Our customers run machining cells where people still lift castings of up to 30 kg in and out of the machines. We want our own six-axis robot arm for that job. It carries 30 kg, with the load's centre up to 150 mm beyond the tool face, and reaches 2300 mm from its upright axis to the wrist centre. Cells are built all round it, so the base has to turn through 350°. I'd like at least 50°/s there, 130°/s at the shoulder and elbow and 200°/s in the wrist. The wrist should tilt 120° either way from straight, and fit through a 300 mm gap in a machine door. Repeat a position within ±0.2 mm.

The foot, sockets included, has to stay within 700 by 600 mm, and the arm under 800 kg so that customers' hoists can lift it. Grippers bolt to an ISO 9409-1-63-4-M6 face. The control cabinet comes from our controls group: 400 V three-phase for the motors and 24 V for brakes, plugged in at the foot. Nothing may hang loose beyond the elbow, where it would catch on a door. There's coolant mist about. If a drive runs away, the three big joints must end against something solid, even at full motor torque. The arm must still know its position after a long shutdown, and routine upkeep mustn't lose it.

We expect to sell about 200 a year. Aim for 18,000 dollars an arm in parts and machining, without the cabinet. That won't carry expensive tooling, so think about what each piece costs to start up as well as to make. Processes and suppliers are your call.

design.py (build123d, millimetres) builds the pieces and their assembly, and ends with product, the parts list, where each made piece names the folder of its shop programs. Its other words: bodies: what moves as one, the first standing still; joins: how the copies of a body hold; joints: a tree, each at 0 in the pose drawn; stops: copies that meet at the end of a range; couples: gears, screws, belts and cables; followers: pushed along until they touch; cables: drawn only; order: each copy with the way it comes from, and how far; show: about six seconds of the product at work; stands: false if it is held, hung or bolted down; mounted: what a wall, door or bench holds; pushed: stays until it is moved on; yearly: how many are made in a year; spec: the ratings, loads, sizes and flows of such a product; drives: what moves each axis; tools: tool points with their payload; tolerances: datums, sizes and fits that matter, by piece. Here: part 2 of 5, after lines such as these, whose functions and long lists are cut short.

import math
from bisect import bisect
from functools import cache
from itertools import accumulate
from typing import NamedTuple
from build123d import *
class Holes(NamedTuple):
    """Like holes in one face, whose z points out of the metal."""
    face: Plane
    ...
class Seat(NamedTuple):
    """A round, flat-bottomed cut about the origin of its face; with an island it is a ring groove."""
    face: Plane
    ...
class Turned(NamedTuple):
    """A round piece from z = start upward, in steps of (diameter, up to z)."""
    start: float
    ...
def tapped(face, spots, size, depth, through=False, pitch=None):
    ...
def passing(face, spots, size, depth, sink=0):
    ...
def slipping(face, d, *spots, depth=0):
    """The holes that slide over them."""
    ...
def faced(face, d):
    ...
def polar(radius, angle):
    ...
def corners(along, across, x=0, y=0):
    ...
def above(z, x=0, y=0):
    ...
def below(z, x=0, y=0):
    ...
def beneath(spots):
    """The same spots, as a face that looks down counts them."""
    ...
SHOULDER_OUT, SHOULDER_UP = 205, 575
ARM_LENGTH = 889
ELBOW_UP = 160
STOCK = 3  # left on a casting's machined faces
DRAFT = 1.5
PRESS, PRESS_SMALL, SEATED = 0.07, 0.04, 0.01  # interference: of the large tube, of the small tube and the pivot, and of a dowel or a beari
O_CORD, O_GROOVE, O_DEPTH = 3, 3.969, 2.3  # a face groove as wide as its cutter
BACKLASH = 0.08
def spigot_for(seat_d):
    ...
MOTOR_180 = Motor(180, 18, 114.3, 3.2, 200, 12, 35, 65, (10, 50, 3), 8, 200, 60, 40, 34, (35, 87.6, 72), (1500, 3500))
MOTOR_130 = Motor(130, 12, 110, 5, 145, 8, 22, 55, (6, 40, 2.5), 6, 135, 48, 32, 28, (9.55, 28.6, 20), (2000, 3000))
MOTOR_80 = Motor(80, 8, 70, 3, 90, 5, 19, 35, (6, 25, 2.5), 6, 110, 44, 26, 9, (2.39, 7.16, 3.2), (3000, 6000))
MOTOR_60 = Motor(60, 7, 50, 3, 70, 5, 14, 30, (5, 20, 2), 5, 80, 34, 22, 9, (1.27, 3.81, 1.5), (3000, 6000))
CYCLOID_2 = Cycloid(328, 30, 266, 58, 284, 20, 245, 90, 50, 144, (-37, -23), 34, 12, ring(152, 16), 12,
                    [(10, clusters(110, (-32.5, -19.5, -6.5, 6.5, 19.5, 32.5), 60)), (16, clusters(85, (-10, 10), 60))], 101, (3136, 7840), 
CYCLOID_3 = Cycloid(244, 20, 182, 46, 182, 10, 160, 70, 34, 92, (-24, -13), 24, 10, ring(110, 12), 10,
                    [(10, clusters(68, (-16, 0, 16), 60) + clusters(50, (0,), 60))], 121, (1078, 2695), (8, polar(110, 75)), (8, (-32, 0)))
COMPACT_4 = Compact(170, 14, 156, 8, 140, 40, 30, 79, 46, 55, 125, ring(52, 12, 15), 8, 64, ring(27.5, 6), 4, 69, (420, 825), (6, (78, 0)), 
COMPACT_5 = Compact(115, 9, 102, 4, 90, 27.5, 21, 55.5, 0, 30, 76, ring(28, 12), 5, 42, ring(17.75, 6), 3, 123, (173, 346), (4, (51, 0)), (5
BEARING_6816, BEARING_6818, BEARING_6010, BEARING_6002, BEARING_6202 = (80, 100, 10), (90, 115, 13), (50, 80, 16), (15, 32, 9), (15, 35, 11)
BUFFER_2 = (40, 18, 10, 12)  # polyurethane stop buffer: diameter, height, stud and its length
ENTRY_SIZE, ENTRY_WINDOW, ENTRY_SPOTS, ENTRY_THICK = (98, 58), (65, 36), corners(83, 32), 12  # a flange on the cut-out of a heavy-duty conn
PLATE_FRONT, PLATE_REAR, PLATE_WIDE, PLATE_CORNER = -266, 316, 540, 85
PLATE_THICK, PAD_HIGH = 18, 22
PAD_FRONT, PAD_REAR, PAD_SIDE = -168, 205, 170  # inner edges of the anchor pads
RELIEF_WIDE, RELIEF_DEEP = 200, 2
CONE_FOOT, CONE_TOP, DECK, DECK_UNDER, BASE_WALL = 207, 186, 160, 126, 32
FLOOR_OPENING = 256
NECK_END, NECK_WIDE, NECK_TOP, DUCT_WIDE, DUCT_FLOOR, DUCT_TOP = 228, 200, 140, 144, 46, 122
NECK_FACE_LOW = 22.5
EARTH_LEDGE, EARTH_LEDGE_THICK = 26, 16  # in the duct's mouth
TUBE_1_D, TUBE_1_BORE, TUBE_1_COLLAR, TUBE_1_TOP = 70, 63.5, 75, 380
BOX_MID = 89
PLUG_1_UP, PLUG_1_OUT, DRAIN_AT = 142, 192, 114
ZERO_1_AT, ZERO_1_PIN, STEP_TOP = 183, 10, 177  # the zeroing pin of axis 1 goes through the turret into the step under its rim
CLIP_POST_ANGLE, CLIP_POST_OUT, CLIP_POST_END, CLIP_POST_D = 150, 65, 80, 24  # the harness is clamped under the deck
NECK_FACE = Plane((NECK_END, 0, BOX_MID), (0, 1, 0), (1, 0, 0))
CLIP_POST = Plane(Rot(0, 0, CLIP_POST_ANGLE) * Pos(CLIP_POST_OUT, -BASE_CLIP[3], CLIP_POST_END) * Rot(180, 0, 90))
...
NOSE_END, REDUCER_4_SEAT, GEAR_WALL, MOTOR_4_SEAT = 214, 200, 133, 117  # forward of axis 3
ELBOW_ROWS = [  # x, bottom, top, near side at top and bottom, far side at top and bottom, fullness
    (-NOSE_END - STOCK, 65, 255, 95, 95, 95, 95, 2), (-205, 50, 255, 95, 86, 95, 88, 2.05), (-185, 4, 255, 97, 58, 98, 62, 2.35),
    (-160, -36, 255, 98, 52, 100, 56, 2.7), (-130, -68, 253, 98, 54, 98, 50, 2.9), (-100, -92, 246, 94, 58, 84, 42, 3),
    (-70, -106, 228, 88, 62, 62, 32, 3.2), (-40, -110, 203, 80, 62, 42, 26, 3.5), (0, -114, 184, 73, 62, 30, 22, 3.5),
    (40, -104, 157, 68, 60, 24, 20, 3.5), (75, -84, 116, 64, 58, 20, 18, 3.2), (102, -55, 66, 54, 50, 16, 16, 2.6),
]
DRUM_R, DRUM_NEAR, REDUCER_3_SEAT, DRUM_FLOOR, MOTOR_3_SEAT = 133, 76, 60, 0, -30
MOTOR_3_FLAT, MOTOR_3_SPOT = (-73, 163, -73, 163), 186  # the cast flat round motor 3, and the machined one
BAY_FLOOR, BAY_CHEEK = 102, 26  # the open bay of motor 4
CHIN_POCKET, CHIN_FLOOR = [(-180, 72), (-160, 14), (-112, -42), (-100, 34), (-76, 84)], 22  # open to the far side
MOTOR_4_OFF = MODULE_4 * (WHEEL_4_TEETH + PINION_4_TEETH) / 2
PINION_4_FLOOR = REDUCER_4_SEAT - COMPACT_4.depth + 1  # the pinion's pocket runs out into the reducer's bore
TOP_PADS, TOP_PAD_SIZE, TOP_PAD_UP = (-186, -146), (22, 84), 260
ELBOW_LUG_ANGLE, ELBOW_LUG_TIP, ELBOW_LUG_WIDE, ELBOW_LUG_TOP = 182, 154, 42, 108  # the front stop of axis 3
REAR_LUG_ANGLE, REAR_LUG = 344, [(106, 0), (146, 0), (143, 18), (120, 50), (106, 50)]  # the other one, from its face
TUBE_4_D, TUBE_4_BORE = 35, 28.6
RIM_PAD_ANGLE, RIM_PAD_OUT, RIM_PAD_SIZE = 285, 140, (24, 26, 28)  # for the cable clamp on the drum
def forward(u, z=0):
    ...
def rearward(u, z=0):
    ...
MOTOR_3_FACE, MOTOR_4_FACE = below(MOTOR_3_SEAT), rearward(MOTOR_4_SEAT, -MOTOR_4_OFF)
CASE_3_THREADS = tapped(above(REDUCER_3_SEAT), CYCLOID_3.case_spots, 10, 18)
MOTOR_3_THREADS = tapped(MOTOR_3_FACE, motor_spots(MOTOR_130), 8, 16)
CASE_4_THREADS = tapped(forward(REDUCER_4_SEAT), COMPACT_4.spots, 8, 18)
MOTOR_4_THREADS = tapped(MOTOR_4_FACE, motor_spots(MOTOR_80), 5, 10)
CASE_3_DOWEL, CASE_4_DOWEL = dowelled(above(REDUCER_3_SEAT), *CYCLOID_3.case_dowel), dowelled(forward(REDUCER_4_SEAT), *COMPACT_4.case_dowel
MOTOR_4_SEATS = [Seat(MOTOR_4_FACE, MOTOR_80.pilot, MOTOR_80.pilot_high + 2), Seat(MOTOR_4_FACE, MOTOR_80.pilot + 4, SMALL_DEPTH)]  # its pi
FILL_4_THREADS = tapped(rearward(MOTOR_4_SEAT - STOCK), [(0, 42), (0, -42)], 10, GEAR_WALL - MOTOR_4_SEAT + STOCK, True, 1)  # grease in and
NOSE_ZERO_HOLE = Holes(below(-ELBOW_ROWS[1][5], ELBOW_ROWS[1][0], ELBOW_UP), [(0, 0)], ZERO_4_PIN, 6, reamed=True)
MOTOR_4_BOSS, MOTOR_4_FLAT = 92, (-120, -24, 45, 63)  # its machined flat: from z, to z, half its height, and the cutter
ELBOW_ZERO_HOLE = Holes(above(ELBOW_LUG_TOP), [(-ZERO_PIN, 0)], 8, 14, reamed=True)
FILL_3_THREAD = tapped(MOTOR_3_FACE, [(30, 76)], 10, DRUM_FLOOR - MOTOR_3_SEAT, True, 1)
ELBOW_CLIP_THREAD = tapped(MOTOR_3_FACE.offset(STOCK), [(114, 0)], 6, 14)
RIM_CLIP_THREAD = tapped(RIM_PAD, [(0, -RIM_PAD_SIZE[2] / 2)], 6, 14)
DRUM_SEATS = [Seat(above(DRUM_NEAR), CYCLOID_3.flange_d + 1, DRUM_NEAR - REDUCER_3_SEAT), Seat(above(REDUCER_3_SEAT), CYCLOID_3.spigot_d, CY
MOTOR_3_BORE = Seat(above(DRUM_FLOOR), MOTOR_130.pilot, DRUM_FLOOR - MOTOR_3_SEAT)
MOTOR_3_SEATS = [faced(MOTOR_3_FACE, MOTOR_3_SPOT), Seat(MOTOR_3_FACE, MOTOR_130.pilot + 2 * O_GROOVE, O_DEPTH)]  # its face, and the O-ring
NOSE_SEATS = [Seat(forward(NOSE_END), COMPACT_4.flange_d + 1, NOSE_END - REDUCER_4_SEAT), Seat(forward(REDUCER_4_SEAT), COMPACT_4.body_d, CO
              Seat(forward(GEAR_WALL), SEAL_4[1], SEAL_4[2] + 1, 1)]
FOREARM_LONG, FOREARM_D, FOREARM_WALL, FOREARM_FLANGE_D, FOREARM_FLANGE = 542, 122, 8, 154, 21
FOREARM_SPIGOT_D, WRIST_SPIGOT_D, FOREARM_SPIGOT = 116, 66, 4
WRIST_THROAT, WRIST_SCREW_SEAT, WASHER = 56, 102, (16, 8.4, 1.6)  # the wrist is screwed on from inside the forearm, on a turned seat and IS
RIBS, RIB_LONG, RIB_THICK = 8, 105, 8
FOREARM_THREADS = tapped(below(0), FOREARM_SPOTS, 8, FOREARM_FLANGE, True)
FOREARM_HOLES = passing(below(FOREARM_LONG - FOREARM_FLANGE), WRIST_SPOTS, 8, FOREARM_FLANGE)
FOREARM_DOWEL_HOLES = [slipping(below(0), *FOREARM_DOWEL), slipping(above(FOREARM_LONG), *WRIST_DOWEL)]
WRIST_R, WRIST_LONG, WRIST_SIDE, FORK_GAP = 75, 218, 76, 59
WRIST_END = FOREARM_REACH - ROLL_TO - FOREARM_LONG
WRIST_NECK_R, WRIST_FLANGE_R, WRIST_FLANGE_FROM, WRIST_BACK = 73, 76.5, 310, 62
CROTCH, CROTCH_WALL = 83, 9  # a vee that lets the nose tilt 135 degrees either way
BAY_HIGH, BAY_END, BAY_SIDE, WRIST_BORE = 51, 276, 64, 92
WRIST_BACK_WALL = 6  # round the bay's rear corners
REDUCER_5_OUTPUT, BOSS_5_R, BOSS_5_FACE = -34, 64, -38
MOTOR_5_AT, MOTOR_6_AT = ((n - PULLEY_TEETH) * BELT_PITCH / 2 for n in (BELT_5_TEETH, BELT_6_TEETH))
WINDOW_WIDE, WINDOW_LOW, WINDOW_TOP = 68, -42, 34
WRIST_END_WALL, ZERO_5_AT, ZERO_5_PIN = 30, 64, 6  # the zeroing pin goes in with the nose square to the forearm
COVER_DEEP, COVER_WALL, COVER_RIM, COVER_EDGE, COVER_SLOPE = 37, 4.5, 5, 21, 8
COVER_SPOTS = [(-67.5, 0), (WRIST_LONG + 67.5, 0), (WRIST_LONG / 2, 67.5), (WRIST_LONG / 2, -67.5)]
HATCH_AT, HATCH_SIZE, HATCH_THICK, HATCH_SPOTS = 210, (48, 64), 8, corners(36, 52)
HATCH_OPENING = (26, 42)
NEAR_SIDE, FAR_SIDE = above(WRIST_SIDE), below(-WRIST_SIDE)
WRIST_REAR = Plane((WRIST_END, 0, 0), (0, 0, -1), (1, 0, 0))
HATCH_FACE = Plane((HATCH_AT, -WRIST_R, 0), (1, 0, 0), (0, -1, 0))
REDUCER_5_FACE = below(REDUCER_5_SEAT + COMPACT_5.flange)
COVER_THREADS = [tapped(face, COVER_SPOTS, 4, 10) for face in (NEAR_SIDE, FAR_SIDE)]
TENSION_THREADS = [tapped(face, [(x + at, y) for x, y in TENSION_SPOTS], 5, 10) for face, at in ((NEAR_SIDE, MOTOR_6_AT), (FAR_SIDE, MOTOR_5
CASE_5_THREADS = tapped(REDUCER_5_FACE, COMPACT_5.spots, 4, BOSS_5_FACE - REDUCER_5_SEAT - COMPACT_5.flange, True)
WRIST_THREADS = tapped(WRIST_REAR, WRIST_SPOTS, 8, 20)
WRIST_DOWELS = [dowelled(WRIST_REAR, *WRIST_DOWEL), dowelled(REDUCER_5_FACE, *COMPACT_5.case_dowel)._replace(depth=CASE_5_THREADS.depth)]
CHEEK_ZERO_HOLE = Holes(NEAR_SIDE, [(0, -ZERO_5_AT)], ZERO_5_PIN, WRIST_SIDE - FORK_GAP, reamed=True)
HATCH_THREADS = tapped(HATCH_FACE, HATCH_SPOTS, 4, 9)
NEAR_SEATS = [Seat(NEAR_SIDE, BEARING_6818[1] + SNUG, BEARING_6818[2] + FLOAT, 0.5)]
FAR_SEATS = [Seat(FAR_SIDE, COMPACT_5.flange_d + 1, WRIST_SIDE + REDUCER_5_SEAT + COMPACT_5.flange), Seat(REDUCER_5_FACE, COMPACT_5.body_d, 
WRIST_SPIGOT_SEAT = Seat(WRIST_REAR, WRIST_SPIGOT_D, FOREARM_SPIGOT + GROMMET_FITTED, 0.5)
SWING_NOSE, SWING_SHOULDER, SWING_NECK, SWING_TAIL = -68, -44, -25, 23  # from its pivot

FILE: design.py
DOG_TIP, DOG_FRONT, DOG_BACK, DOG_WIDE, DOG_LUG, DOG_HIGH = -243, -203, -175, 100, 26, 43
DOG_BEVEL = 8  # it lies flat on the shoe when the swing stop is home
DOG_HOLES = passing(below(-DOG_HIGH), DOG_SPOTS, 10, DOG_HIGH, 11)
DOG_DOWEL_HOLES = slipping(above(0), *DOG_DOWEL)
STOP_HOLES = passing(above(STOP_THICK), STOP_SPOTS, 12, STOP_THICK, 13)
STOP_PIN_HOLES = Holes(Plane((STOP_MID, STOP_FACE, STOP_THICK / 2), (1, 0, 0), (0, 1, 0)), [(0, -9), (0, 9)], 5, 10)
ARM_DOG_IN, ARM_DOG_OUT, ARM_DOG_THICK, ARM_DOG_SIDES = 176, 222, 53, (19, -13)
ARM_DOG_HOLES = passing(below(-ARM_DOG_THICK), beneath(ARM_DOG_SPOTS), 12, ARM_DOG_THICK, 13)
ARM_DOG_DOWEL_HOLE = slipping(above(0), ARM_DOG_PIN, (ARM_DOG_AT, ARM_DOG_OFF))
ARM_DOG_BUFFERS = [tapped(Plane((*polar(STOP_MID, a), 18 - ARM_DOG_THICK), (0, 0, 1), (*polar(1, a + math.copysign(90, a)), 0)), [(0, 0)], BUFFER_2[2], BUFFER_2[3] + 2) for a in ARM_DOG_SIDES]
ELBOW_BUFFER_BORE, ELBOW_BUFFER_D, ELBOW_BUFFER_LONG = 30, 40, 27  # a polyurethane sleeve, which the dog's head keeps on
ELBOW_BUFFER = Turned(0.1, [(ELBOW_BUFFER_D, ELBOW_BUFFER_LONG - 0.1)], [(ELBOW_BUFFER_BORE, ELBOW_BUFFER_LONG - 0.1)])
ELBOW_PIN = Turned(-ELBOW_DOG_SUNK, [(ELBOW_DOG_SHANK + PRESS_SMALL, 0), (ELBOW_BUFFER_BORE - 0.1, ELBOW_BUFFER_LONG), (ELBOW_BUFFER_D - 6, ELBOW_BUFFER_LONG + 3)], edge=0.3)
GREASE_BLOCK = (70, 26, 10)
GREASE_HOLES = passing(above(GREASE_BLOCK[2]), GREASE_THREADS.spots, 6, GREASE_BLOCK[2])
GREASE_RING = 9
GREASE_RECESSES = [Seat(below(0, x, y), GREASE_RING + 2 * O_CORD, O_DEPTH) for x, y in GREASE_WAYS.spots]
NIPPLE_THREADS = tapped(above(GREASE_BLOCK[2]), GREASE_WAYS.spots, 6, GREASE_BLOCK[2], True)
HATCH_HOLES = passing(above(HATCH_THICK), HATCH_SPOTS, 4, HATCH_THICK, 4.5)

TENSION_THICK, TENSION_WIDE, TENSION_HIGH, TENSION_CORNER, TENSION_TRAVEL = 6.35, 68, 116, (11, 24), 4
TENSION_MOTOR_THREADS = tapped(above(TENSION_THICK), motor_spots(MOTOR_60), 5, TENSION_THICK, True)
LID_THICK = 6.35
LID_HOLES = passing(above(LID_THICK), LID_SPOTS, 5, LID_THICK)
SOCKET_AT, SOCKET_LONG = [(0, 26), (0, -26)], (140, 113)  # power, size 24B, and signals, size 16B
SOCKET_WIDE, SOCKET_HIGH, SOCKET_DEEP = 43, 29, 16
SOCKET_CUTS, SOCKET_SPOTS = [(112, 35), (86, 35)], [corners(long - 10, 32) for long in SOCKET_LONG]
EARTH_BAR_AT, EARTH_BAR, EARTH_WAYS, EARTH_PITCH = -14, (88, 9, 7), 10, 7
EARTH_BAR_HOLES = passing(above(EARTH_BAR[2]), [(-39.5, 0), (39.5, 0)], 4, EARTH_BAR[2])
BOARD_AT, BOARD_SIZE, BOARD_THICK, BOARD_SPOTS, STANDOFF = (26, 0), (52, 60), 1.6, corners(44, 52), 10
CELL_D, CELL_LONG, CELL_AT = 14.5, 50.5, [(-30, 15), (-30, -15)]  # IEC ER14505
CELL_CLIP = (CELL_D, 12, 5, 14.5)
SOCKET_THREADS = tapped(above(LID_THICK), [(x + u, y + v) for (x, y), spots in zip(SOCKET_AT, SOCKET_SPOTS) for u, v in spots], 4, LID_THICK, True)
EARTH_BAR_THREADS = tapped(above(LID_THICK), [(EARTH_BAR_AT + x, y) for x, y in EARTH_BAR_HOLES.spots], 4, LID_THICK, True)
STANDOFF_THREADS = tapped(above(LID_THICK), [(BOARD_AT[0] + x, BOARD_AT[1] + y) for x, y in BOARD_SPOTS], 3, LID_THICK, True)
CELL_THREADS = tapped(above(LID_THICK), [(x, y + math.copysign(CELL_CLIP[3], y)) for x, y in CELL_AT], 5, LID_THICK, True)
EARTH_THREAD = tapped(above(LID_THICK), [(52, 0)], 5, LID_THICK, True)


# ---------------------------------------------------------------- Features

def spun(profile, face=Plane.XY, rounds=()):
    """A solid of revolution about the face's z from (radius, z) corners; rounds gives (corner, radius)."""
    with BuildPart() as solid:
        with BuildSketch(Plane(face.origin, face.x_dir, -face.y_dir)) as half:
            outline(profile, rounds)
        revolve(axis=Axis(face.origin, face.z_dir))
    return solid.part


def outline(points, rounds=()):
    """Adds a polygon to the sketch in hand, with the listed corners rounded."""
    shape = Face(Wire.make_polygon([(x, y, 0) for x, y in points]))
    for k, radius in rounds:
        shape = shape.fillet_2d(radius, [shape.vertices().sort_by_distance((*points[k], 0))[0]])
    add(shape)


def pad(face, wide, high, corner, rise, draft=DRAFT, edge=0):
    """A drafted block with round corners on a face."""
    with BuildPart() as block:
        with BuildSketch(face):
            RectangleRounded(wide, high, corner)
        extrude(amount=rise, taper=draft)
        if edge:
            fillet(block.edges().group_by(Axis(face.origin, face.z_dir))[-1], edge)
    return block.part


def post(face, d, low, high):
    return Solid.make_cylinder(d / 2, high - low, face.offset(low))


def spots_of(holes):
    return [holes.face.location * Pos(x, y, -holes.sink) for x, y in holes.spots]


def drill(*sets):
    """Cuts holes in the piece in hand. A thread is drawn at its major diameter, with the tap drill's hole below it."""
    for h in sets:
        mouth = [(h.sink_d / 2, 1), (h.sink_d / 2, -h.sink), (h.d / 2, -h.sink)] if h.sink else [(h.d / 2, 1)]
        pilot = [((h.d - h.pitch) / 2, -h.depth), ((h.d - h.pitch) / 2, -h.depth - h.pilot)] if h.pilot else []
        cutter = spun([(0, 1), *mouth, (h.d / 2, -h.depth), *pilot, (0, -h.depth - h.pilot)])
        add([h.face.location * Pos(x, y) * cutter for x, y in h.spots], mode=Mode.SUBTRACT)


def bore(*seats):
    """Cuts seats and grooves in the piece in hand."""
    for s in seats:
        mouth = [(s.d / 2 + s.lead, 0), (s.d / 2, -s.lead)] if s.lead else [(s.d / 2, 0)]
        add(spun([(s.island / 2, 0), *mouth, (s.d / 2, -s.depth), (s.island / 2, -s.depth)], s.face), mode=Mode.SUBTRACT)


def patch(face, x0, x1, y0, y1, rise, corner=10, draft=0):
    return pad(Plane(face.from_local_coords(((x0 + x1) / 2, (y0 + y1) / 2)), face.x_dir, face.z_dir), x1 - x0, y1 - y0, corner, rise, draft)


def skim(face, x0, x1, y0, y1):
    """Takes the stock off a rectangle of a face."""
    add(patch(face, x0, x1, y0, y1, STOCK + 3), mode=Mode.SUBTRACT)


def contour(start, steps, edge, side=1):
    """The (radius, z) corners of a row of steps with their edges broken; side is -1 in a bore."""
    points = []
    for k, (d, end) in enumerate(steps):
        before, after = (min(edge, side * (d - steps[n][0]) / 4) if 0 <= n < len(steps) else edge for n in (k - 1, k + 1))
        r, turned_to = d / 2, side > 0 or d > 12  # smaller holes are only drilled
        points += [(r - side * before, start), (r, start + before)] if turned_to and before > 0.1 else [(r, start)]
        points += [(r, end - after), (r - side * after, end)] if turned_to and after > 0.1 else [(r, end)]
        start = end
    return points


def turned(piece):
    """The solid of a turned piece."""
    inside = piece.inside or [(0, piece.outside[-1][1])]
    with BuildPart() as solid:
        add(spun(contour(piece.start, piece.outside, piece.edge) + contour(piece.start, inside, piece.edge, -1)[::-1]))
        for d, low, high in piece.grooves:
            top = max(size for size, end in piece.outside if low < end) / 2
            add(spun([(d / 2, low), (top + 1, low), (top + 1, high), (d / 2, high)]), mode=Mode.SUBTRACT)
        for d, low, high in piece.reliefs:
            add(post(Plane.XY, d, low, high), mode=Mode.SUBTRACT)
    return solid.part


def tooth_angle(pitch_r, module, r):
    """Half the angle that an involute tooth of 20 degrees takes up at radius r."""
    base = pitch_r * math.cos(math.radians(20))
    involute = [math.tan(a) - a for a in (math.radians(20), math.acos(min(base / r, 1)))]
    return math.degrees((math.pi * module / 2 - BACKLASH) / (2 * pitch_r) + involute[0] - involute[1])


def hob(module, teeth, low, high):
    """Cuts spur teeth in the piece in hand, one of them on +x."""
    pitch_r = module * teeth / 2
    root, tip = pitch_r - 1.25 * module, pitch_r + 1.2 * module
    foot = max(root + 0.1, pitch_r * math.cos(math.radians(20)))
    flank = [(r, tooth_angle(pitch_r, module, r)) for r in (foot, (foot + tip) / 2 - module / 5, tip)]
    edges = []
    for k in range(teeth):
        rise, fall = ([(*polar(r, 360 * k / teeth + side * a), low) for r, a in [(root, flank[0][1]), *flank]] for side in (-1, 1))
        onward = (*polar(root, 360 * (k + 1) / teeth - flank[0][1]), low)
        edges += [Edge.make_line(*rise[:2]), Edge.make_three_point_arc(*rise[1:]), Edge.make_line(rise[3], fall[3]),
                  Edge.make_three_point_arc(*fall[:0:-1]), Edge.make_line(fall[1], fall[0]), Edge.make_line(fall[0], onward)]
    add(Solid.extrude(Face(Wire.make_circle(tip + module, above(low)), [Wire(edges)]), (0, 0, high - low)), mode=Mode.SUBTRACT)


def broach(wide, reach, low, high):
    """Cuts a keyway on the +x side of the bore in hand."""
    add(Solid.make_box(reach, wide, high - low, Plane((0, -wide / 2, low))), mode=Mode.SUBTRACT)


def key_face(keyway):
    return Plane((keyway.shaft / 2 - keyway.deep, 0, keyway.at), (0, 0, 1), (1, 0, 0))


def key_shape(face, wide, long, high):
    with BuildPart() as key:
        with BuildSketch(face):
            SlotOverall(long, wide)
        extrude(amount=high)
    return key.part


def section(x, y0, y1, near_top, near_low, far_top, far_low, n):
    """An egg-shaped outline across x, whose halves lean in from z = 0 by the draft. n: 2 an ellipse, 4 nearly square."""
    edges, turns = [], [k * math.pi / 200 for k in range(201)]
    for side, top, low in ((1, near_top, near_low), (-1, far_top, far_low)):
        lean, fine = math.tan(math.radians(DRAFT)) * (top + low) / 2, []
        for t in turns:
            across, rise = math.copysign(abs(math.cos(t)) ** (2 / n), math.cos(t)), abs(round(math.sin(t), 9)) ** (2 / n)
            blend = (1 + math.sin(across * math.pi / 2)) / 2
            fine.append(Vector(x, (y0 + y1) / 2 + ((y1 - y0) / 2 - lean * rise) * across, side * rise * (low + (top - low) * blend)))
        run = [0, *accumulate((b - a).length for a, b in zip(fine, fine[1:]))]
        stops = [(bisect(run, s := run[-1] * k / 12) - 1, s) for k in range(1, 12)]
        points = [fine[0], *(fine[i] + (fine[i + 1] - fine[i]) * ((s - run[i]) / (run[i + 1] - run[i])) for i, s in stops), fine[-1]]
        ways = [Vector(0, -lean, way * side * deep).normalized() * (run[-1] / 12) for way, deep in ((1, top), (-1, low))]
        edges.append(Edge.make_spline(points, ways, parameters=list(range(13)), scale=False))
    return Wire(edges)


def even(rows, count):
    """Rows at even steps of x, on curves that pass through the given ones and never overshoot them."""
    rates = [[(v - u) / (b[0] - a[0]) for u, v in zip(a, b)] for a, b in zip(rows, rows[1:])]
    slopes = [rates[0], *([2 * p * q / (p + q) if p * q > 0 else 0 for p, q in zip(a, b)] for a, b in zip(rates, rates[1:])), rates[-1]]
    out = []
    for i in range(count):
        x = rows[0][0] + (rows[-1][0] - rows[0][0]) * i / (count - 1)
        k = min(bisect([r[0] for r in rows], x), len(rows) - 1) - 1
        h = rows[k + 1][0] - rows[k][0]
        t = (x - rows[k][0]) / h
        out.append([(1 + 2 * t) * (1 - t) ** 2 * a + t * (1 - t) ** 2 * h * p + t * t * (3 - 2 * t) * b + t * t * (t - 1) * h * q
                    for a, b, p, q in zip(rows[k], rows[k + 1], slopes[k], slopes[k + 1])])
    return out


# ---------------------------------------------------------------- Castings: the skin with its stock, the cored room, and the machined piece

@cache
def base_skin():
    with BuildPart() as skin:
        for side, rise in ((above, PAD_HIGH + STOCK - RELIEF_DEEP), (below, STOCK + RELIEF_DEEP)):
            add(pad(side(RELIEF_DEEP, (PLATE_FRONT + PLATE_REAR) / 2), PLATE_REAR - PLATE_FRONT, PLATE_WIDE, PLATE_CORNER, rise))
        with BuildSketch(above(PLATE_THICK)):  # the plate lies lower between the anchor pads
            with Locations(((PAD_FRONT + PAD_REAR) / 2, 0)):
                Rectangle(PAD_REAR - PAD_FRONT, 2 * PLATE_WIDE)
            Rectangle(2 * PLATE_WIDE, 2 * PAD_SIDE)
        extrude(amount=PAD_HIGH, taper=-10, mode=Mode.SUBTRACT)
        with BuildSketch(above(-STOCK)):  # and is relieved at the middle of each side
            Rectangle(RELIEF_WIDE, 2 * PLATE_WIDE)
            Rectangle(2 * PLATE_WIDE, RELIEF_WIDE)
        extrude(amount=STOCK + RELIEF_DEEP, taper=10, mode=Mode.SUBTRACT)
        add(spun([(0, 10), (CONE_FOOT + 14, 10), (CONE_FOOT + 14, PLATE_THICK), (CONE_FOOT, PLATE_THICK), (CONE_TOP, DECK), (0, DECK)], rounds=[(3, 12), (4, 5)]))
        add(pad(above(10, (NECK_END + STOCK + 130) / 2), NECK_END + STOCK - 130, NECK_WIDE + 6, 9, NECK_TOP - 10, edge=4))
        add(pad(NECK_FACE.offset(-20), NECK_WIDE - 2, 100, 6, 20 + STOCK, 0))
        add(pad(above(NECK_TOP - 5, 193), 40, 84, 8, STEP_TOP - NECK_TOP + 5))  # a step under the turret's rim
        add(pad(above(PLUG_1_UP - 42, 0, 10 - PLUG_1_OUT), 24, 20, 4, 55, 0))
    return skin.part


@cache
def base_room():
    with BuildPart() as room:
        foot, top = CONE_FOOT - BASE_WALL, CONE_TOP - BASE_WALL + 4
        add(spun([(0, RELIEF_DEEP), (FLOOR_OPENING / 2, RELIEF_DEEP), (FLOOR_OPENING / 2, PAD_HIGH), (foot, PAD_HIGH), (top, DECK_UNDER), (TUBE_1_D / 2 - STOCK, DECK_UNDER), (TUBE_1_D / 2 - STOCK, DECK), (0, DECK)], rounds=[(3, 10), (4, 10)]))
        add(pad(Plane((100, 0, (DUCT_FLOOR + DUCT_TOP) / 2), (0, 1, 0), (1, 0, 0)), DUCT_WIDE, DUCT_TOP - DUCT_FLOOR, 16, NECK_END - EARTH_LEDGE_THICK - 100, 0, 4))
        add(pad(Plane((NECK_END - EARTH_LEDGE_THICK - 5, EARTH_LEDGE / 2, (DUCT_FLOOR + DUCT_TOP) / 2), (0, 1, 0), (1, 0, 0)), DUCT_WIDE - EARTH_LEDGE, DUCT_TOP - DUCT_FLOOR, 16, EARTH_LEDGE_THICK + 5 + STOCK, 0))
        add(spun([(0, 0), (CLIP_POST_D / 2, 0), (CLIP_POST_D / 2 + 2, CLIP_POST_END - DECK_UNDER), (0, CLIP_POST_END - DECK_UNDER)], CLIP_POST), mode=Mode.SUBTRACT)
    return room.part

@cache
def make_base():
    with BuildPart() as base:
        add(base_skin())
        add(base_room(), mode=Mode.SUBTRACT)
        skim(below(0), -PLATE_WIDE, PLATE_WIDE, -PLATE_WIDE, PLATE_WIDE)
        for x0, x1 in ((-PLATE_WIDE, PAD_FRONT + 8), (PAD_REAR - 8, PLATE_WIDE)):
            for y0, y1 in ((PAD_SIDE - 8, PLATE_WIDE), (-PLATE_WIDE, 8 - PAD_SIDE)):
                skim(above(PAD_HIGH), x0, x1, y0, y1)
        skim(NECK_FACE, -PAD_SIDE, PAD_SIDE, NECK_FACE_LOW - BOX_MID, BOX_MID)
        bore(*BASE_SEATS, SCREW_TRACK)
        drill(ANCHORS, BASE_DOWELS, CARRIER_1_HOLES, CARRIER_1_DOWEL, NECK_THREADS, NECK_DOWELS, BASE_CLIP_THREAD, BASE_ZERO_HOLE, BASE_EARTH_THREAD, DRAIN_THREAD, *DRAIN_WAY)
    return base.part


@cache
def box_skin():
    with BuildPart() as skin:
        add(pad(above(BOX_LOW, (NECK_END + BOX_END) / 2), BOX_END - NECK_END + 2 * STOCK + 2, BOX_WIDE, 9, BOX_TOP - BOX_LOW, 1))
        fillet(skin.edges().group_by(Axis.Z)[-1], 3)
        add(spun([(0, 0), (PIVOT_BOSS / 2 + 1, 0), (PIVOT_BOSS / 2, SWING_FLOOR + STOCK - BOX_TOP + 2), (0, SWING_FLOOR + STOCK - BOX_TOP + 2)], above(BOX_TOP - 2, SWING_AT)))
        x0, x1, y0, y1, top = SWING_BOSS
        flank = [(SWING_AT + x, y) for x, y in swung([(s, SWING_WIDE / 2 - 0.3) for s in (SWING_SHOULDER + 2, SWING_NECK + 4)], -SWING_TURN)]
        with BuildSketch(above(BOX_TOP - 2)):  # the swing stop comes to lie flat against these
            for side in (1, -1):
                outline([(x, side * y) for x, y in (*flank, (x1, y0), (x1, y1), (x0, y1))][::side], [(k, 4) for k in range(5)])
        extrude(amount=top - BOX_TOP + 2, taper=DRAFT)
        fillet(skin.edges().filter_by_position(Axis.Z, top - 0.1, top + 0.1), 2)
    return skin.part


@cache
def box_room():
    with BuildPart() as room:
        deep = BOX_END - BOX_INSIDE.origin.X
        add(pad(LID_FACE.offset(-deep), 2 * LID_OFF + LID_OPENING[0], LID_OPENING[1], 10, deep - MULLION_DEEP, 0))
        for face in LID_FACES:
            add(pad(face.offset(-MULLION_DEEP), *LID_OPENING, 10, MULLION_DEEP + 5 + STOCK, 0))
        add(pad(Plane((NECK_END - STOCK - 5, 0, (DUCT_FLOOR + DUCT_TOP) / 2), (0, 1, 0), (1, 0, 0)), DUCT_WIDE, DUCT_TOP - DUCT_FLOOR, 16, 30, 0))
        foot = -PIVOT_SUNK - PIVOT_VENT.depth
        add(spun([(0, foot), (PIVOT_BOSS / 2, foot), (PIVOT_BOSS / 2 + 2, 0), (0, 0)], PIVOT_SEAT.face, [(1, 4)]), mode=Mode.SUBTRACT)
    return room.part


@cache
def make_connector_box():
    with BuildPart() as box:
        add(box_skin())
        add(box_room(), mode=Mode.SUBTRACT)
        for face in (BOX_FRONT, LID_FACE):
            skim(face, -BOX_WIDE, BOX_WIDE, -BOX_TOP, BOX_TOP)
        bore(faced(PIVOT_SEAT.face, PIVOT_BOSS + 4), PIVOT_SEAT)
        drill(BOX_HOLES, BOX_DOWEL_HOLES, *LID_THREADS, PIVOT_VENT)
    return box.part


@cache
def turret_skin():
    upright = Plane((0, WALL_FAR, 0), (1, 0, 0), (0, -1, 0))
    hub = Vector(-SHOULDER_OUT, SHOULDER_UP)
    touch, chin = hub + Vector(polar(RING_R - 4, 90 - WALL_SLOPE)), hub + Vector(polar(RING_R - 4, 240))
    knee = touch.Y - (WALL_REAR - touch.X) * math.tan(math.radians(WALL_SLOPE))
    low = TURRET_SEAT - STOCK
    with BuildPart() as skin:
        add(spun([(0, low), (RIM_R, low), (RIM_R - 1, RIM_TOP), (DISC_R, RIM_TOP), (DISC_R - 2, DISC_TOP), (MOUTH_R + 1, DISC_TOP), (MOUTH_R, MOUTH_TOP), (0, MOUTH_TOP)],
                 rounds=[(2, 3), (3, 4), (4, 5), (5, 4), (6, 3)]))
        add(pad(above(low), TAB_WIDE, 2 * TAB_OUT, 3, RIM_TOP - low - 2))
        with BuildSketch(upright):  # the wall that carries the shoulder ring
            outline([(WALL_FRONT + 5, DISC_TOP - 8), (WALL_REAR, DISC_TOP - 8), (WALL_REAR, max(knee, WALL_KNEE)), (touch.X, touch.Y), (hub.X, hub.Y), (chin.X, chin.Y), (WALL_FRONT + 5, DISC_TOP + 6)], [(2, 110)])
            for x0, x1, top in WINDOWS:
                with Locations(((x0 + x1) / 2, top - 50)):
                    RectangleRounded(x1 - x0, 100, 22, mode=Mode.SUBTRACT)
        extrude(amount=WALL_FAR - WALL_NEAR)
        for x, z, wide, high in WALL_PADS:
            add(pad(Plane((x, WALL_NEAR + 1, z), (1, 0, 0), (0, -1, 0)), wide, high, 11, 6, 10))
        add(spun([(0, STOCK), (RING_R, STOCK), (RING_R, RING_NEAR - RING_FAR), (0, RING_NEAR - RING_FAR)], Plane(RING_FACE.location * Rot(0, 0, -WALL_SLOPE)), [(2, 8)]))
        add(pad(MOTOR_2_FACE.offset(RING_FAR - MOTOR_2_SEAT - 1), 190, 190, 22, MOTOR_2_SEAT - RING_FAR + STOCK + 1))
        with BuildSketch(Plane((0, RING_FAR - 9, 0), (1, 0, 0), (0, -1, 0))):  # a rib under the ring
            outline([(WALL_FRONT + 2, DISC_TOP - 8), (-142, DISC_TOP - 8), (-142, 430), (-262, 430), (WALL_FRONT + 2, DISC_TOP + 12)])
        extrude(amount=RING_FAR - 8 - WALL_FAR)
        with BuildSketch(RING_FACE.offset(RING_NEAR - LUG_THICK / 2)):  # lifting eye
            outline([(-LUG_FOOT / 2 - 2, RING_R - 12), (LUG_FOOT / 2 + 2, RING_R - 12), (LUG_TIP / 2, LUG_TOP), (-LUG_TIP / 2, LUG_TOP)], [(2, 5), (3, 5)])
        extrude(amount=LUG_THICK)
        for angle, side in zip(STOP_ANGLES, (-1, 1)):  # seats of the shoulder stops, each on its gusset
            seat, back = Plane(STOP_SEAT_FACE.location * Rot(0, 0, angle)), side * (STOP_BACK - STOP_SHOULDER)
            plate = [(STOP_IN - 8, STOCK), (STOP_IN - 8, -STOP_SEAT_THICK), (STOP_OUT, -STOP_SEAT_THICK), (STOP_OUT, STOCK)]
            gusset = [(STOP_IN - 16, 4 - STOP_SEAT_THICK), (STOP_IN - 16, STOP_SEAT - STOP_ROOT), (STOP_IN - 8, STOP_SEAT - STOP_ROOT), (STOP_OUT - 2, -STOP_SEAT_THICK), (STOP_OUT - 2, 4 - STOP_SEAT_THICK)]
            for shift, points in ((0, plate), (STOP_GUSSET, gusset)):
                with BuildSketch(Plane(seat.from_local_coords((0, back - side * shift)), seat.x_dir, -seat.y_dir)):
                    outline(points)
                extrude(amount=STOP_FACE - STOP_BACK + STOP_SHOULDER, dir=seat.y_dir * side)
            add(patch(seat, STOP_IN + 6, STOP_OUT - 1, *sorted((back + side, side * (STOP_BACK + STOCK))), STOP_SHOULDER, 3))
        add(post(above(0, *MOTOR_1_AT), 132, RIM_TOP + 4, MOTOR_1_SEAT - 24))  # the pedestal of motor 1
        add(pad(MOTOR_1_FACE.offset(-25), 186, 186, 22, 25 + STOCK, 0))
        add(pad(GREASE_FACE.offset(-12), *GREASE_PAD, 4, 12 + STOCK, 0))
        add(post(Plane(spots_of(TURRET_ZERO_HOLE)[0]), ZERO_2_BOSS, -12, 0))
    return skin.part


@cache
def turret_room():
    with BuildPart() as room:
        low, neck, cored = TURRET_SEAT - STOCK, TUBE_1_D / 2 + 3, BEARING_6010[1] / 2 - 2
        add(spun([(0, low), (CHAMBER_R + 3, low), (CHAMBER_R + 3, RIM_TOP), (CHAMBER_R, RIM_TOP), (CHAMBER_R, CHAMBER_TOP), (neck, CHAMBER_TOP), (neck, MOUTH_TOP), (0, MOUTH_TOP)], rounds=[(4, 4)]))
        add(spun([(0, PINION_FLOOR), (PINION_ROOM / 2, PINION_FLOOR), (PINION_ROOM / 2, CHAMBER_TOP), (cored, CHAMBER_TOP), (cored, DISC_TOP - 6), (52, DISC_TOP + 15),
                  (52, MOTOR_1_SEAT + STOCK), (0, MOTOR_1_SEAT + STOCK)], above(0, *MOTOR_1_AT), [(1, 3)]))
    return room.part


@cache
def ring_room():
    floor, back, r = RING_NEAR - RING_FLOOR, RING_NEAR - MOTOR_2_SEAT - STOCK, CYCLOID_2.spigot_d / 2 - STOCK
    seat = RING_NEAR - REDUCER_2_SEAT + STOCK
    return spun([(0, STOCK), (CYCLOID_2.flange_d / 2 - STOCK, STOCK), (CYCLOID_2.flange_d / 2 - STOCK, seat), (r, seat), (r, floor), (52, floor), (52, back), (0, back)], RING_FACE, [(5, 8)])


@cache
def make_turret():
    with BuildPart() as turret:
        add(turret_skin())
        add([turret_room(), ring_room()], mode=Mode.SUBTRACT)
        skim(below(TURRET_SEAT), -2 * RIM_R, 2 * RIM_R, -2 * RIM_R, 2 * RIM_R)
        for face in (MOTOR_1_FACE, MOTOR_2_FACE):
            skim(face, -100, 100, -100, 100)
        for angle, side in zip(STOP_ANGLES, (-1, 1)):
            add(patch(Plane(STOP_SEAT_FACE.location * Rot(0, 0, angle)), STOP_IN - 40, STOP_OUT + 20, *sorted((side * STOP_BACK, -side * STOP_BACK)), STOP_SHOULDER + 1), mode=Mode.SUBTRACT)
        skim(GREASE_FACE, -GREASE_PAD[0], GREASE_PAD[0], -GREASE_PAD[1] / 2 - 3, GREASE_PAD[1] / 2 + 3)
        bore(RING_FACING, *TURRET_UNDER_SEATS, *RING_SEATS, *motor_seats(MOTOR_1_FACE, MOTOR_180), *motor_seats(MOTOR_2_FACE, MOTOR_180), MOTOR_2_BORE, PINION_SEAT)
        drill(CASE_1_THREADS, TURRET_VENTS, DOG_THREADS, DOG_JACKS, MOTOR_1_THREADS, MOTOR_2_THREADS, CASE_2_THREADS, STOP_THREADS, EYE_HOLE, TURRET_ZERO_HOLE,
              FILL_2_THREAD, GREASE_THREADS, GREASE_WAYS, TURRET_CLIP_THREADS, DOG_DOWELS, CASE_1_DOWEL, CASE_2_DOWEL, DISC_ZERO_HOLE)
    return turret.part


def arm_plan(inset, z):
    """The arm seen along its axes: two hubs and the hollow arcs that touch both."""
    a, b = WAIST_ARC + HUB_2_R, WAIST_ARC + HUB_3_R
    x = (a * a - b * b + ARM_LENGTH**2) / (2 * ARM_LENGTH)
    centre, elbow = Vector(x, math.sqrt(a * a - x * x)), Vector(ARM_LENGTH, 0)
    p, q = centre.normalized() * (HUB_2_R - inset), elbow + (centre - elbow).normalized() * (HUB_3_R - inset)
    waist = centre.Y - WAIST_ARC - inset
    arcs = [((p.X, -p.Y), (inset - HUB_2_R, 0), (p.X, p.Y)), ((p.X, p.Y), (x, waist), (q.X, q.Y)),
            ((q.X, q.Y), (ARM_LENGTH + HUB_3_R - inset, 0), (q.X, -q.Y)), ((q.X, -q.Y), (x, -waist), (p.X, -p.Y))]
    return Wire([Edge.make_three_point_arc(*[(u, v, z) for u, v in arc]) for arc in arcs])


def arm_side(wall):
    """The arm seen from its side: the front slopes to both hubs, the back arches between them."""
    front, back, arch = ARM_FRONT - wall, ARM_BACK + wall, ARM_ARCH + wall
    points = [(ARM_HEEL[0], back), (ARCH_FROM[0], back), (ARCH_FROM[1], arch), (ARCH_TO[0], arch), (ARCH_TO[1], back), (ARM_TIP[0], back),
              (ARM_TIP[0], max(ARM_TIP[1] - wall, back + 2)), (ARM_BROW - wall / 4, front), (ARM_CHIN + wall / 4, front), (ARM_HEEL[0], ARM_HEEL[1] - wall)]
    with BuildPart() as side:
        with BuildSketch(Plane.XZ):
            outline(points, [(1, 120), (2, 300), (3, 220), (4, 100), (7, 90), (8, 400)])
        extrude(amount=HUB_2_R + 10, both=True)
    return side.part


def arm_shell(wall):
    lean = math.tan(math.radians(DRAFT))
    levels = [(ARM_BACK - 10, (ARM_MID - ARM_BACK + 10) * lean), (ARM_MID, 0), (ARM_CREASE - wall / 2, (ARM_CREASE - ARM_MID) * lean), (ARM_FRONT + 9 - wall / 2, 1.25 * ARM_BEVEL)]
    with BuildPart() as shell:
        add(Solid.make_loft([arm_plan(inset + wall, z) for z, inset in levels], ruled=True))
        fillet(shell.edges().filter_by_position(Axis.Z, levels[2][0] - 1, levels[2][0] + 1).filter_by(lambda e: e.bounding_box().size.Z < 1), 34 - wall)
        add(arm_side(wall), mode=Mode.INTERSECT)
    return shell.part


@cache
def arm_skin():
    with BuildPart() as skin:
        add(arm_shell(0))
        for x, r, top in ((0, SKIRT_2_R, WELL_2_FLOOR + 6), (ARM_LENGTH, SKIRT_3_R, ARM_TIP[1] + 5)):
            add(spun([(0, ARM_SKIRT - STOCK), (r, ARM_SKIRT - STOCK), (r + 2, top), (0, top)], above(0, x)))
        for x in ARM_PADS:
            add(pad(above(ARM_FRONT - 4, x), *ARM_PAD_SIZE, 12, ARM_PAD_TOP - ARM_FRONT + 4, 4, 3))
        tip, low, high = HEEL_LUG
        with BuildSketch(above(low)):
            outline([(8 - HUB_2_R, -38), (8 - HUB_2_R, 38), (-tip, 19), (-tip, -19)], [(2, 14), (3, 14)])
        extrude(amount=high - low)
        with BuildSketch(above(ARM_SKIRT - STOCK, ARM_LENGTH)):
            outline([(-34, SKIRT_3_R - 10), (34, SKIRT_3_R - 10), (17, ZERO_LUG[0]), (-17, ZERO_LUG[0])], [(2, 4), (3, 4)])
        extrude(amount=ZERO_LUG[1] - ARM_SKIRT + STOCK)
        add(pad(below(ARM_ARCH + 4, ARM_DOG_AT, ARM_DOG_OFF), 52, 96, 8, ARM_ARCH + 4 - ARM_DOG_SEAT + STOCK))
        with BuildSketch(ELBOW_DOG_FACE.offset(STOCK)):  # the boss of the elbow's dog
            with Locations((-ELBOW_DOG_PAD / 4, 0)):
                SlotCenterToCenter(ELBOW_DOG_PAD / 2, ELBOW_DOG_PAD)
        extrude(amount=ARM_SKIRT - ARM_ARCH, taper=-DRAFT)
        for face in ARM_ENTRIES:
            add(pad(face.offset(-12), ENTRY_SIZE[0] + 6, ENTRY_SIZE[1] + 6, 6, 12 + STOCK, 3))
        for seat in ARM_SEATS:
            r, floor = seat.d / 2 - STOCK, STOCK - seat.depth
            add(spun([(0, STOCK), (r, STOCK), (r - 1, floor), (0, floor)], seat.face, [(2, 3)]), mode=Mode.SUBTRACT)
    return skin.part


@cache
def arm_room():
    """The hollow of the arm, and the two wells with their screw pads and ribs."""
    top = ARM_FRONT + 20
    with BuildPart() as room:
        add(arm_shell(ARM_WALL))
        with Locations((ARM_DOG_AT - 40, 0, 0)):
            Box(WELL_3_END + 10 - ARM_DOG_AT + 40, 2 * HUB_2_R, top, align=(Align.MIN, Align.CENTER, Align.MIN), mode=Mode.INTERSECT)
        add(pad(Plane((WELL_2_R - 20, 0, 238), (0, 1, 0), (1, 0, 0)), 110, 44, 20, 60, 0))
        for face in ARM_ENTRIES:
            add(pad(face.offset(face.origin.Z - ARM_MID), *ENTRY_WINDOW, 4, ARM_MID - face.origin.Z + STOCK, 0))
        add(spun([(0, STOCK), (8, STOCK), (11, -12), (0, -12)], ARM_EARTH), mode=Mode.SUBTRACT)
        add(spun([(0, WELL_2_FLOOR), (WELL_2_R - 2, WELL_2_FLOOR), (WELL_2_R + 1, top), (0, top)], rounds=[(1, 8)]))
        with BuildSketch(above(WELL_3_FLOOR, ARM_LENGTH)):
            reach = ARM_LENGTH - WELL_3_END
            Circle(WELL_3_R)
            outline([polar(WELL_3_R, 110), (-reach, WELL_3_NECK - 6), (-reach, 6 - WELL_3_NECK), polar(WELL_3_R, -110)], [(1, 34), (2, 34)])
        extrude(amount=top - WELL_3_FLOOR)
        with BuildSketch(Plane.XZ):  # the well's floor rises with the arm's back
            outline([(ARCH_TO[0] + 20, ARM_BACK), (ARCH_TO[1] - 24, ARM_BACK), (ARCH_TO[1] - 24, WELL_3_FLOOR - 1), (ARCH_TO[0] + 20, ARM_ARCH + ARM_WALL - 12)])
        extrude(amount=HUB_3_R, both=True, mode=Mode.SUBTRACT)
        with BuildSketch(above(WELL_2_FLOOR - 1)):  # pads of the shoulder's screws
            for angle in (60, 180, 300):
                outline([polar(r, angle + a) for r, a in ((125, -39), (128, -20), (128, 0), (128, 20), (125, 39), (84, 41), (66, 22), (69, 0), (66, -22), (84, -41))], [(k, 9) for k in (0, 4, 5, 6, 8, 9)])
            with Locations(*ARM_PLUG_THREADS[0].spots):
                Circle(13)
        extrude(amount=WELL_2_PADS - WELL_2_FLOOR + 1 + STOCK, mode=Mode.SUBTRACT)
        with BuildSketch(above(WELL_3_FLOOR - 1, ARM_LENGTH)):  # and of the elbow's
            for angle in (60, 180, 300):
                outline([polar(r, angle + a) for r, a in ((81, -26), (83, 0), (81, 26), (42, 31), (42, -31))], [(0, 7), (2, 7), (3, 6), (4, 6)])
            with Locations(*ARM_PLUG_THREADS[1].spots):
                Circle(12)
        extrude(amount=WELL_3_PADS - WELL_3_FLOOR + 1 + STOCK, mode=Mode.SUBTRACT)
        with BuildSketch(above(WELL_3_FLOOR - 10, ARM_LENGTH)):  # ribs below the elbow's well
            with Locations((-122, 0)):
                Rectangle(11, 2 * WELL_3_R)
            for y, start in ((0, -88), (52, -74), (-52, -74)):
                with Locations((start, y)):
                    Rectangle(140 + start, 9, align=(Align.MAX, Align.CENTER))
        extrude(amount=44, mode=Mode.SUBTRACT)
    return room.part


@cache
def make_lower_arm():
    with BuildPart() as arm:
        add(arm_skin())
        add(arm_room(), mode=Mode.SUBTRACT)
        skim(below(ARM_SKIRT), -2 * HUB_2_R, ARM_LENGTH + 2 * HUB_3_R, -2 * HUB_2_R, 2 * HUB_2_R)
        skim(below(ARM_DOG_SEAT, ARM_DOG_AT, ARM_DOG_OFF), -30, 30, -60, 60)
        for face in ARM_ENTRIES:
            skim(face, -60, 60, -36, 36)
        bore(faced(above(WELL_2_PADS), 262), faced(above(WELL_3_PADS, ARM_LENGTH), 172), *ARM_SEATS, ARM_EARTH_SPOT, ELBOW_DOG_SEAT)
        drill(*CARRIER_2_HOLES, CARRIER_3_HOLES, *ARM_PLUG_THREADS, *ARM_GREASE_WAYS, HEEL_HOLE, ARM_ZERO_HOLE, ARM_DOG_THREADS, *ARM_ENTRY_THREADS, *ARM_DOWELS, ARM_EARTH_THREAD)
    return arm.part

@cache
def elbow_skin():
    with BuildPart() as skin:
        add(Solid.make_loft([section(*row) for row in even(ELBOW_ROWS, 26)]))
        add(spun([(0, GEAR_WALL), (56, GEAR_WALL), (88, REDUCER_4_SEAT - 22), (93, NOSE_END - 4), (0, NOSE_END - 4)], forward(0), [(2, 50)]))  # the neck runs out into it
        low, high = MOTOR_3_SEAT - STOCK, DRUM_NEAR + STOCK
        add(spun([(0, low), (DRUM_R - 2, low), (DRUM_R + 1, 0), (DRUM_R - 1, high), (0, high)], rounds=[(1, 6)]))
        for x in TOP_PADS:
            add(pad(Plane((x, TOP_PAD_UP - 26, 0), (1, 0, 0), (0, 1, 0)), *TOP_PAD_SIZE, 6, 26, 4))
        outward = (*polar(1, ELBOW_LUG_ANGLE), 0)
        add(pad(Plane((*polar(ELBOW_LUG_TIP - 24, ELBOW_LUG_ANGLE), 0), outward, (0, 0, 1)), 52, ELBOW_LUG_WIDE, 6, ELBOW_LUG_TOP))
        add(pad(Plane((*polar(ELBOW_LUG_TIP - 20, ELBOW_LUG_ANGLE - 4), 0), outward, (0, 0, 1)), 58, ELBOW_LUG_WIDE + 14, 10, DRUM_NEAR + 2, edge=4))  # a ledge at the lug's foot
        with BuildSketch():
            outline(swung(REAR_LUG, REAR_LUG_ANGLE), [(k, 4) for k in range(len(REAR_LUG))])
        extrude(amount=ELBOW_LUG_TOP, taper=DRAFT)
        deep, wide, high = RIM_PAD_SIZE
        add(pad(Plane((*polar(RIM_PAD_OUT - deep / 2, RIM_PAD_ANGLE), 0), (*polar(1, RIM_PAD_ANGLE), 0), (0, 0, -1)), deep, wide, 4, high))
        with BuildSketch(MOTOR_4_FACE.offset(STOCK)):  # the boss of motor 4
            RectangleRounded(MOTOR_4_BOSS, MOTOR_4_BOSS, 16)
        with BuildSketch(rearward(REDUCER_4_SEAT - 12, 16 - MOTOR_4_OFF)):
            RectangleRounded(90, 70, 30)
        loft()
        with BuildSketch(rearward(MOTOR_4_SEAT - STOCK)):  # its bay
            outline([(-BAY_CHEEK, BAY_FLOOR - ELBOW_UP), (150, BAY_FLOOR - ELBOW_UP), (150, 150), (-BAY_CHEEK, 150)], [(0, 8)])
        extrude(amount=2 * NOSE_END, mode=Mode.SUBTRACT)
        add(patch(MOTOR_3_FACE.offset(STOCK), *MOTOR_3_FLAT, 90, 13, -8), mode=Mode.SUBTRACT)
        add(spun([(0, 0), (MOTOR_3_SPOT / 2 + 2, 0), (MOTOR_3_SPOT / 2 + 14, 90), (0, 90)], MOTOR_3_FACE.offset(STOCK)), mode=Mode.SUBTRACT)
    return skin.part


@cache
def elbow_room():
    with BuildPart() as room:
        seat, r, hole, high = REDUCER_3_SEAT + STOCK, CYCLOID_3.spigot_d / 2 - STOCK, MOTOR_130.pilot / 2 - STOCK, DRUM_NEAR + STOCK
        rim = CYCLOID_3.flange_d / 2 - STOCK
        add(spun([(0, high), (rim, high), (rim, seat), (r, seat), (r, DRUM_FLOOR), (hole, DRUM_FLOOR), (hole, MOTOR_3_SEAT - STOCK), (0, MOTOR_3_SEAT - STOCK)], rounds=[(4, 6)]))
        r, rim, neck = COMPACT_4.body_d / 2 - STOCK, COMPACT_4.flange_d / 2 - STOCK, TUBE_4_D / 2 + 3
        add(spun([(0, NOSE_END + STOCK), (rim, NOSE_END + STOCK), (rim, REDUCER_4_SEAT + STOCK), (r, REDUCER_4_SEAT + STOCK), (r, REDUCER_4_SEAT - COMPACT_4.depth),
                  (52, GEAR_WALL), (neck, GEAR_WALL), (neck, MOTOR_4_SEAT - STOCK), (0, MOTOR_4_SEAT - STOCK)], forward(0)))
        r = MOTOR_80.pilot / 2 - STOCK
        add(spun([(0, MOTOR_4_SEAT - STOCK), (r, MOTOR_4_SEAT - STOCK), (r, MOTOR_4_SEAT + 8), (r - 2.5, MOTOR_4_SEAT + 11), (r - 2.5, PINION_4_FLOOR), (0, PINION_4_FLOOR)], forward(0, -MOTOR_4_OFF), [(4, 3)]))
        with BuildSketch(above(CHIN_FLOOR)):
            outline(CHIN_POCKET, [(0, 12), (1, 40), (2, 12), (4, 8)])
        extrude(amount=-110, taper=-DRAFT)
    return room.part


@cache
def make_elbow_housing():
    with BuildPart() as elbow:
        add(elbow_skin())
        add(elbow_room(), mode=Mode.SUBTRACT)
        start, end, half, cutter = MOTOR_4_FLAT
        with BuildSketch(Plane((cutter / 2 - MOTOR_4_SEAT, ELBOW_UP, (start + end) / 2), (0, 0, 1), (0, 1, 0))):
            SlotCenterToCenter(end - start, cutter)
        extrude(amount=half, both=True, mode=Mode.SUBTRACT)
        bore(faced(forward(NOSE_END), 200), *DRUM_SEATS, *NOSE_SEATS, MOTOR_3_BORE, *MOTOR_3_SEATS, *MOTOR_4_SEATS)
        bore(Seat(above(ELBOW_LUG_TOP), CYCLOID_3.flange_d + 1, ELBOW_LUG_TOP - DRUM_NEAR))
        drill(CASE_3_THREADS, MOTOR_3_THREADS, CASE_4_THREADS, MOTOR_4_THREADS, ELBOW_ZERO_HOLE, FILL_3_THREAD, ELBOW_CLIP_THREAD, RIM_CLIP_THREAD,
              CASE_3_DOWEL, CASE_4_DOWEL, FILL_4_THREADS, NOSE_ZERO_HOLE)
    return elbow.part


@cache
def forearm_skin():
    r, rim, end, mid = FOREARM_D / 2, FOREARM_FLANGE_D / 2, -FOREARM_SPIGOT - STOCK, FOREARM_LONG / 2
    rear, front = ([(d / 2 + STOCK, end), (d / 2 + STOCK, -STOCK), (rim + STOCK, -STOCK), (rim + STOCK, FOREARM_FLANGE), (r, FOREARM_FLANGE)] for d in (FOREARM_SPIGOT_D, WRIST_SPIGOT_D))
    with BuildPart() as skin:
        add(spun([(0, end), *rear, *[(x, FOREARM_LONG - z) for x, z in front[::-1]], (0, FOREARM_LONG - end)]))
        with BuildSketch(Plane.XZ.offset(-RIB_THICK / 2), mode=Mode.PRIVATE) as ribs:
            for way in (1, -1):
                foot = mid - way * (mid - FOREARM_FLANGE)
                outline([(r - 4, foot - way), (rim - 1, foot - way), (rim - 1, foot), (r - 1, foot + way * RIB_LONG), (r - 4, foot + way * RIB_LONG)][::way])
        rib = extrude(ribs.sketch, amount=RIB_THICK, dir=(0, -1, 0), mode=Mode.PRIVATE)
        with PolarLocations(0, RIBS):
            add(rib)
    return skin.part


@cache
def forearm_room():
    r, end, seat = FOREARM_D / 2 - FOREARM_WALL, FOREARM_SPIGOT + STOCK, FOREARM_LONG - FOREARM_FLANGE - STOCK
    return spun([(0, -end), (r, -end), (r, seat), (WRIST_THROAT / 2, seat), (WRIST_THROAT / 2, FOREARM_LONG + end), (0, FOREARM_LONG + end)], rounds=[(2, 2)])


@cache
def make_forearm():
    rim, end = FOREARM_FLANGE_D / 2, -FOREARM_SPIGOT
    with BuildPart() as forearm:
        add(forearm_skin())
        add(forearm_room(), mode=Mode.SUBTRACT)
        for face, d in ((Plane.XY, FOREARM_SPIGOT_D), (below(FOREARM_LONG), WRIST_SPIGOT_D)):
            spigot = spigot_for(d) / 2
            add(spun([(0, end), (spigot - 0.5, end), (spigot, end + 0.5), (spigot, 0), (rim - 0.5, 0), (rim, 0.5), (rim, FOREARM_FLANGE + 2), (rim + 9, FOREARM_FLANGE + 2), (rim + 9, -20), (0, -20)], face), mode=Mode.SUBTRACT)
        bore(faced(FOREARM_HOLES.face, WRIST_SCREW_SEAT))
        drill(FOREARM_THREADS, FOREARM_HOLES, *FOREARM_DOWEL_HOLES)
    return forearm.part


def oblong(r, z, high, taper=0):
    """The outline of the wrist's sides and covers."""
    with BuildPart() as slab:
        with BuildSketch(above(z, WRIST_LONG / 2)):
            SlotCenterToCenter(WRIST_LONG, 2 * r)
        extrude(amount=high, taper=taper)
    return slab.part


def fork_gap(grow=0):
    """The vee between the fork's walls, or the wall that lies grow behind it."""
    with BuildPart() as gap:
        with BuildSketch(above(-FORK_GAP - grow)):
            outline([(-100, -100), (CROTCH + grow + 100, -100), (CROTCH + grow, 0), (CROTCH + grow + 100, 100), (-100, 100)], [(2, 12)])
        extrude(amount=2 * (FORK_GAP + grow))
    return gap.part


@cache
def wrist_skin():
    axis, side, end = Plane((0, 0, 0), (0, 1, 0), (1, 0, 0)), WRIST_SIDE + STOCK, WRIST_END + STOCK
    with BuildPart() as skin:
        add(oblong(WRIST_BACK, -FORK_GAP - 1, 2 * FORK_GAP + 2))
        add(spun([(0, CROTCH), (WRIST_NECK_R, CROTCH), (WRIST_NECK_R, WRIST_FLANGE_FROM - 6), (WRIST_FLANGE_R, WRIST_FLANGE_FROM), (WRIST_FLANGE_R, end), (0, end)], axis))
        add(fork_gap(), mode=Mode.SUBTRACT)
        for z in (FORK_GAP, -side):
            add(oblong(WRIST_R, z, side - FORK_GAP))
        add([post(face(way * FORK_GAP, *spot), 14, -1, 5) for face, way in ((below, 1), (above, -1)) for spot in COVER_SPOTS[2:]])  # bosses behind the covers' middle screws
        add(post(Plane.XY, 2 * BOSS_5_R, -FORK_GAP - 1, BOSS_5_FACE))
        add(pad(HATCH_FACE.offset(-16), HATCH_SIZE[0] + 4, HATCH_SIZE[1] + 4, 6, 16 + STOCK, 3))
    return skin.part


@cache
def wrist_room():
    side = WRIST_SIDE + STOCK
    with BuildPart() as room:
        add(pad(above(-BAY_SIDE, (CROTCH + BAY_END) / 2), BAY_END - CROTCH, 2 * BAY_HIGH, 40, 2 * BAY_SIDE, 0))
        for low, other in ((-side, MOTOR_6_AT), (BAY_SIDE - 10, MOTOR_5_AT)):  # each side is open for one motor's flange, and for the other's plugs
            add(patch(above(low), MOTOR_5_AT - WINDOW_WIDE / 2, MOTOR_6_AT + WINDOW_WIDE / 2, WINDOW_LOW, WINDOW_TOP, side - BAY_SIDE + 10, 8))
            add(pad(above(low, other, (WINDOW_TOP - BAY_HIGH) / 2), WINDOW_WIDE + 8, WINDOW_TOP + BAY_HIGH, 8, side - BAY_SIDE + 10, 0))
        add(oblong(WRIST_BACK - WRIST_BACK_WALL, -side, 2 * side), mode=Mode.INTERSECT)
        add(fork_gap(CROTCH_WALL), mode=Mode.SUBTRACT)
        add(spun([(0, BAY_END - 45), (WRIST_BORE / 2, BAY_END - 45), (WRIST_BORE / 2, WRIST_END - WRIST_END_WALL), (WRIST_THROAT / 2, WRIST_END - WRIST_END_WALL), (WRIST_THROAT / 2, WRIST_END + STOCK), (0, WRIST_END + STOCK)],
                 Plane((0, 0, 0), (0, 1, 0), (1, 0, 0)), [(2, 6)]))
        add(pad(HATCH_FACE.offset(BAY_HIGH - WRIST_R - 4), *HATCH_OPENING, 10, WRIST_R - BAY_HIGH + 4 + STOCK, 0))
        add(post(Plane.XY, BEARING_6818[1] - 9, FORK_GAP, side))
        add(spun([(0, BOSS_5_FACE), (COMPACT_5.body_d / 2 - STOCK, BOSS_5_FACE), (COMPACT_5.body_d / 2 - STOCK, REDUCER_5_FACE.origin.Z - STOCK),
                  (COMPACT_5.flange_d / 2 - STOCK, REDUCER_5_FACE.origin.Z - STOCK), (COMPACT_5.flange_d / 2 - STOCK, -side), (0, -side)]))
    return room.part


@cache
def make_wrist_body():
    with BuildPart() as wrist:
        add(wrist_skin())
        add(wrist_room(), mode=Mode.SUBTRACT)
        for face in (NEAR_SIDE, FAR_SIDE):
            skim(face, -WRIST_R - 5, WRIST_LONG + WRIST_R + 5, -WRIST_R - 5, WRIST_R + 5)
        skim(HATCH_FACE, -30, 30, -40, 40)
        bore(faced(WRIST_REAR, 170), WRIST_SPIGOT_SEAT, *NEAR_SEATS, *FAR_SEATS)
        drill(*COVER_THREADS, *TENSION_THREADS, CASE_5_THREADS, WRIST_THREADS, HATCH_THREADS, *WRIST_DOWELS, CHEEK_ZERO_HOLE)
    return wrist.part


@cache
def cover_skin():
    with BuildPart() as skin:
        add(oblong(WRIST_R - 1.5, COVER_RIM - 1, COVER_DEEP - COVER_RIM + 1, COVER_SLOPE))
        fillet(skin.edges().group_by(Axis.Z)[-1], COVER_EDGE)
        add(oblong(WRIST_R, -STOCK, COVER_RIM + STOCK, DRAFT))
    return skin.part
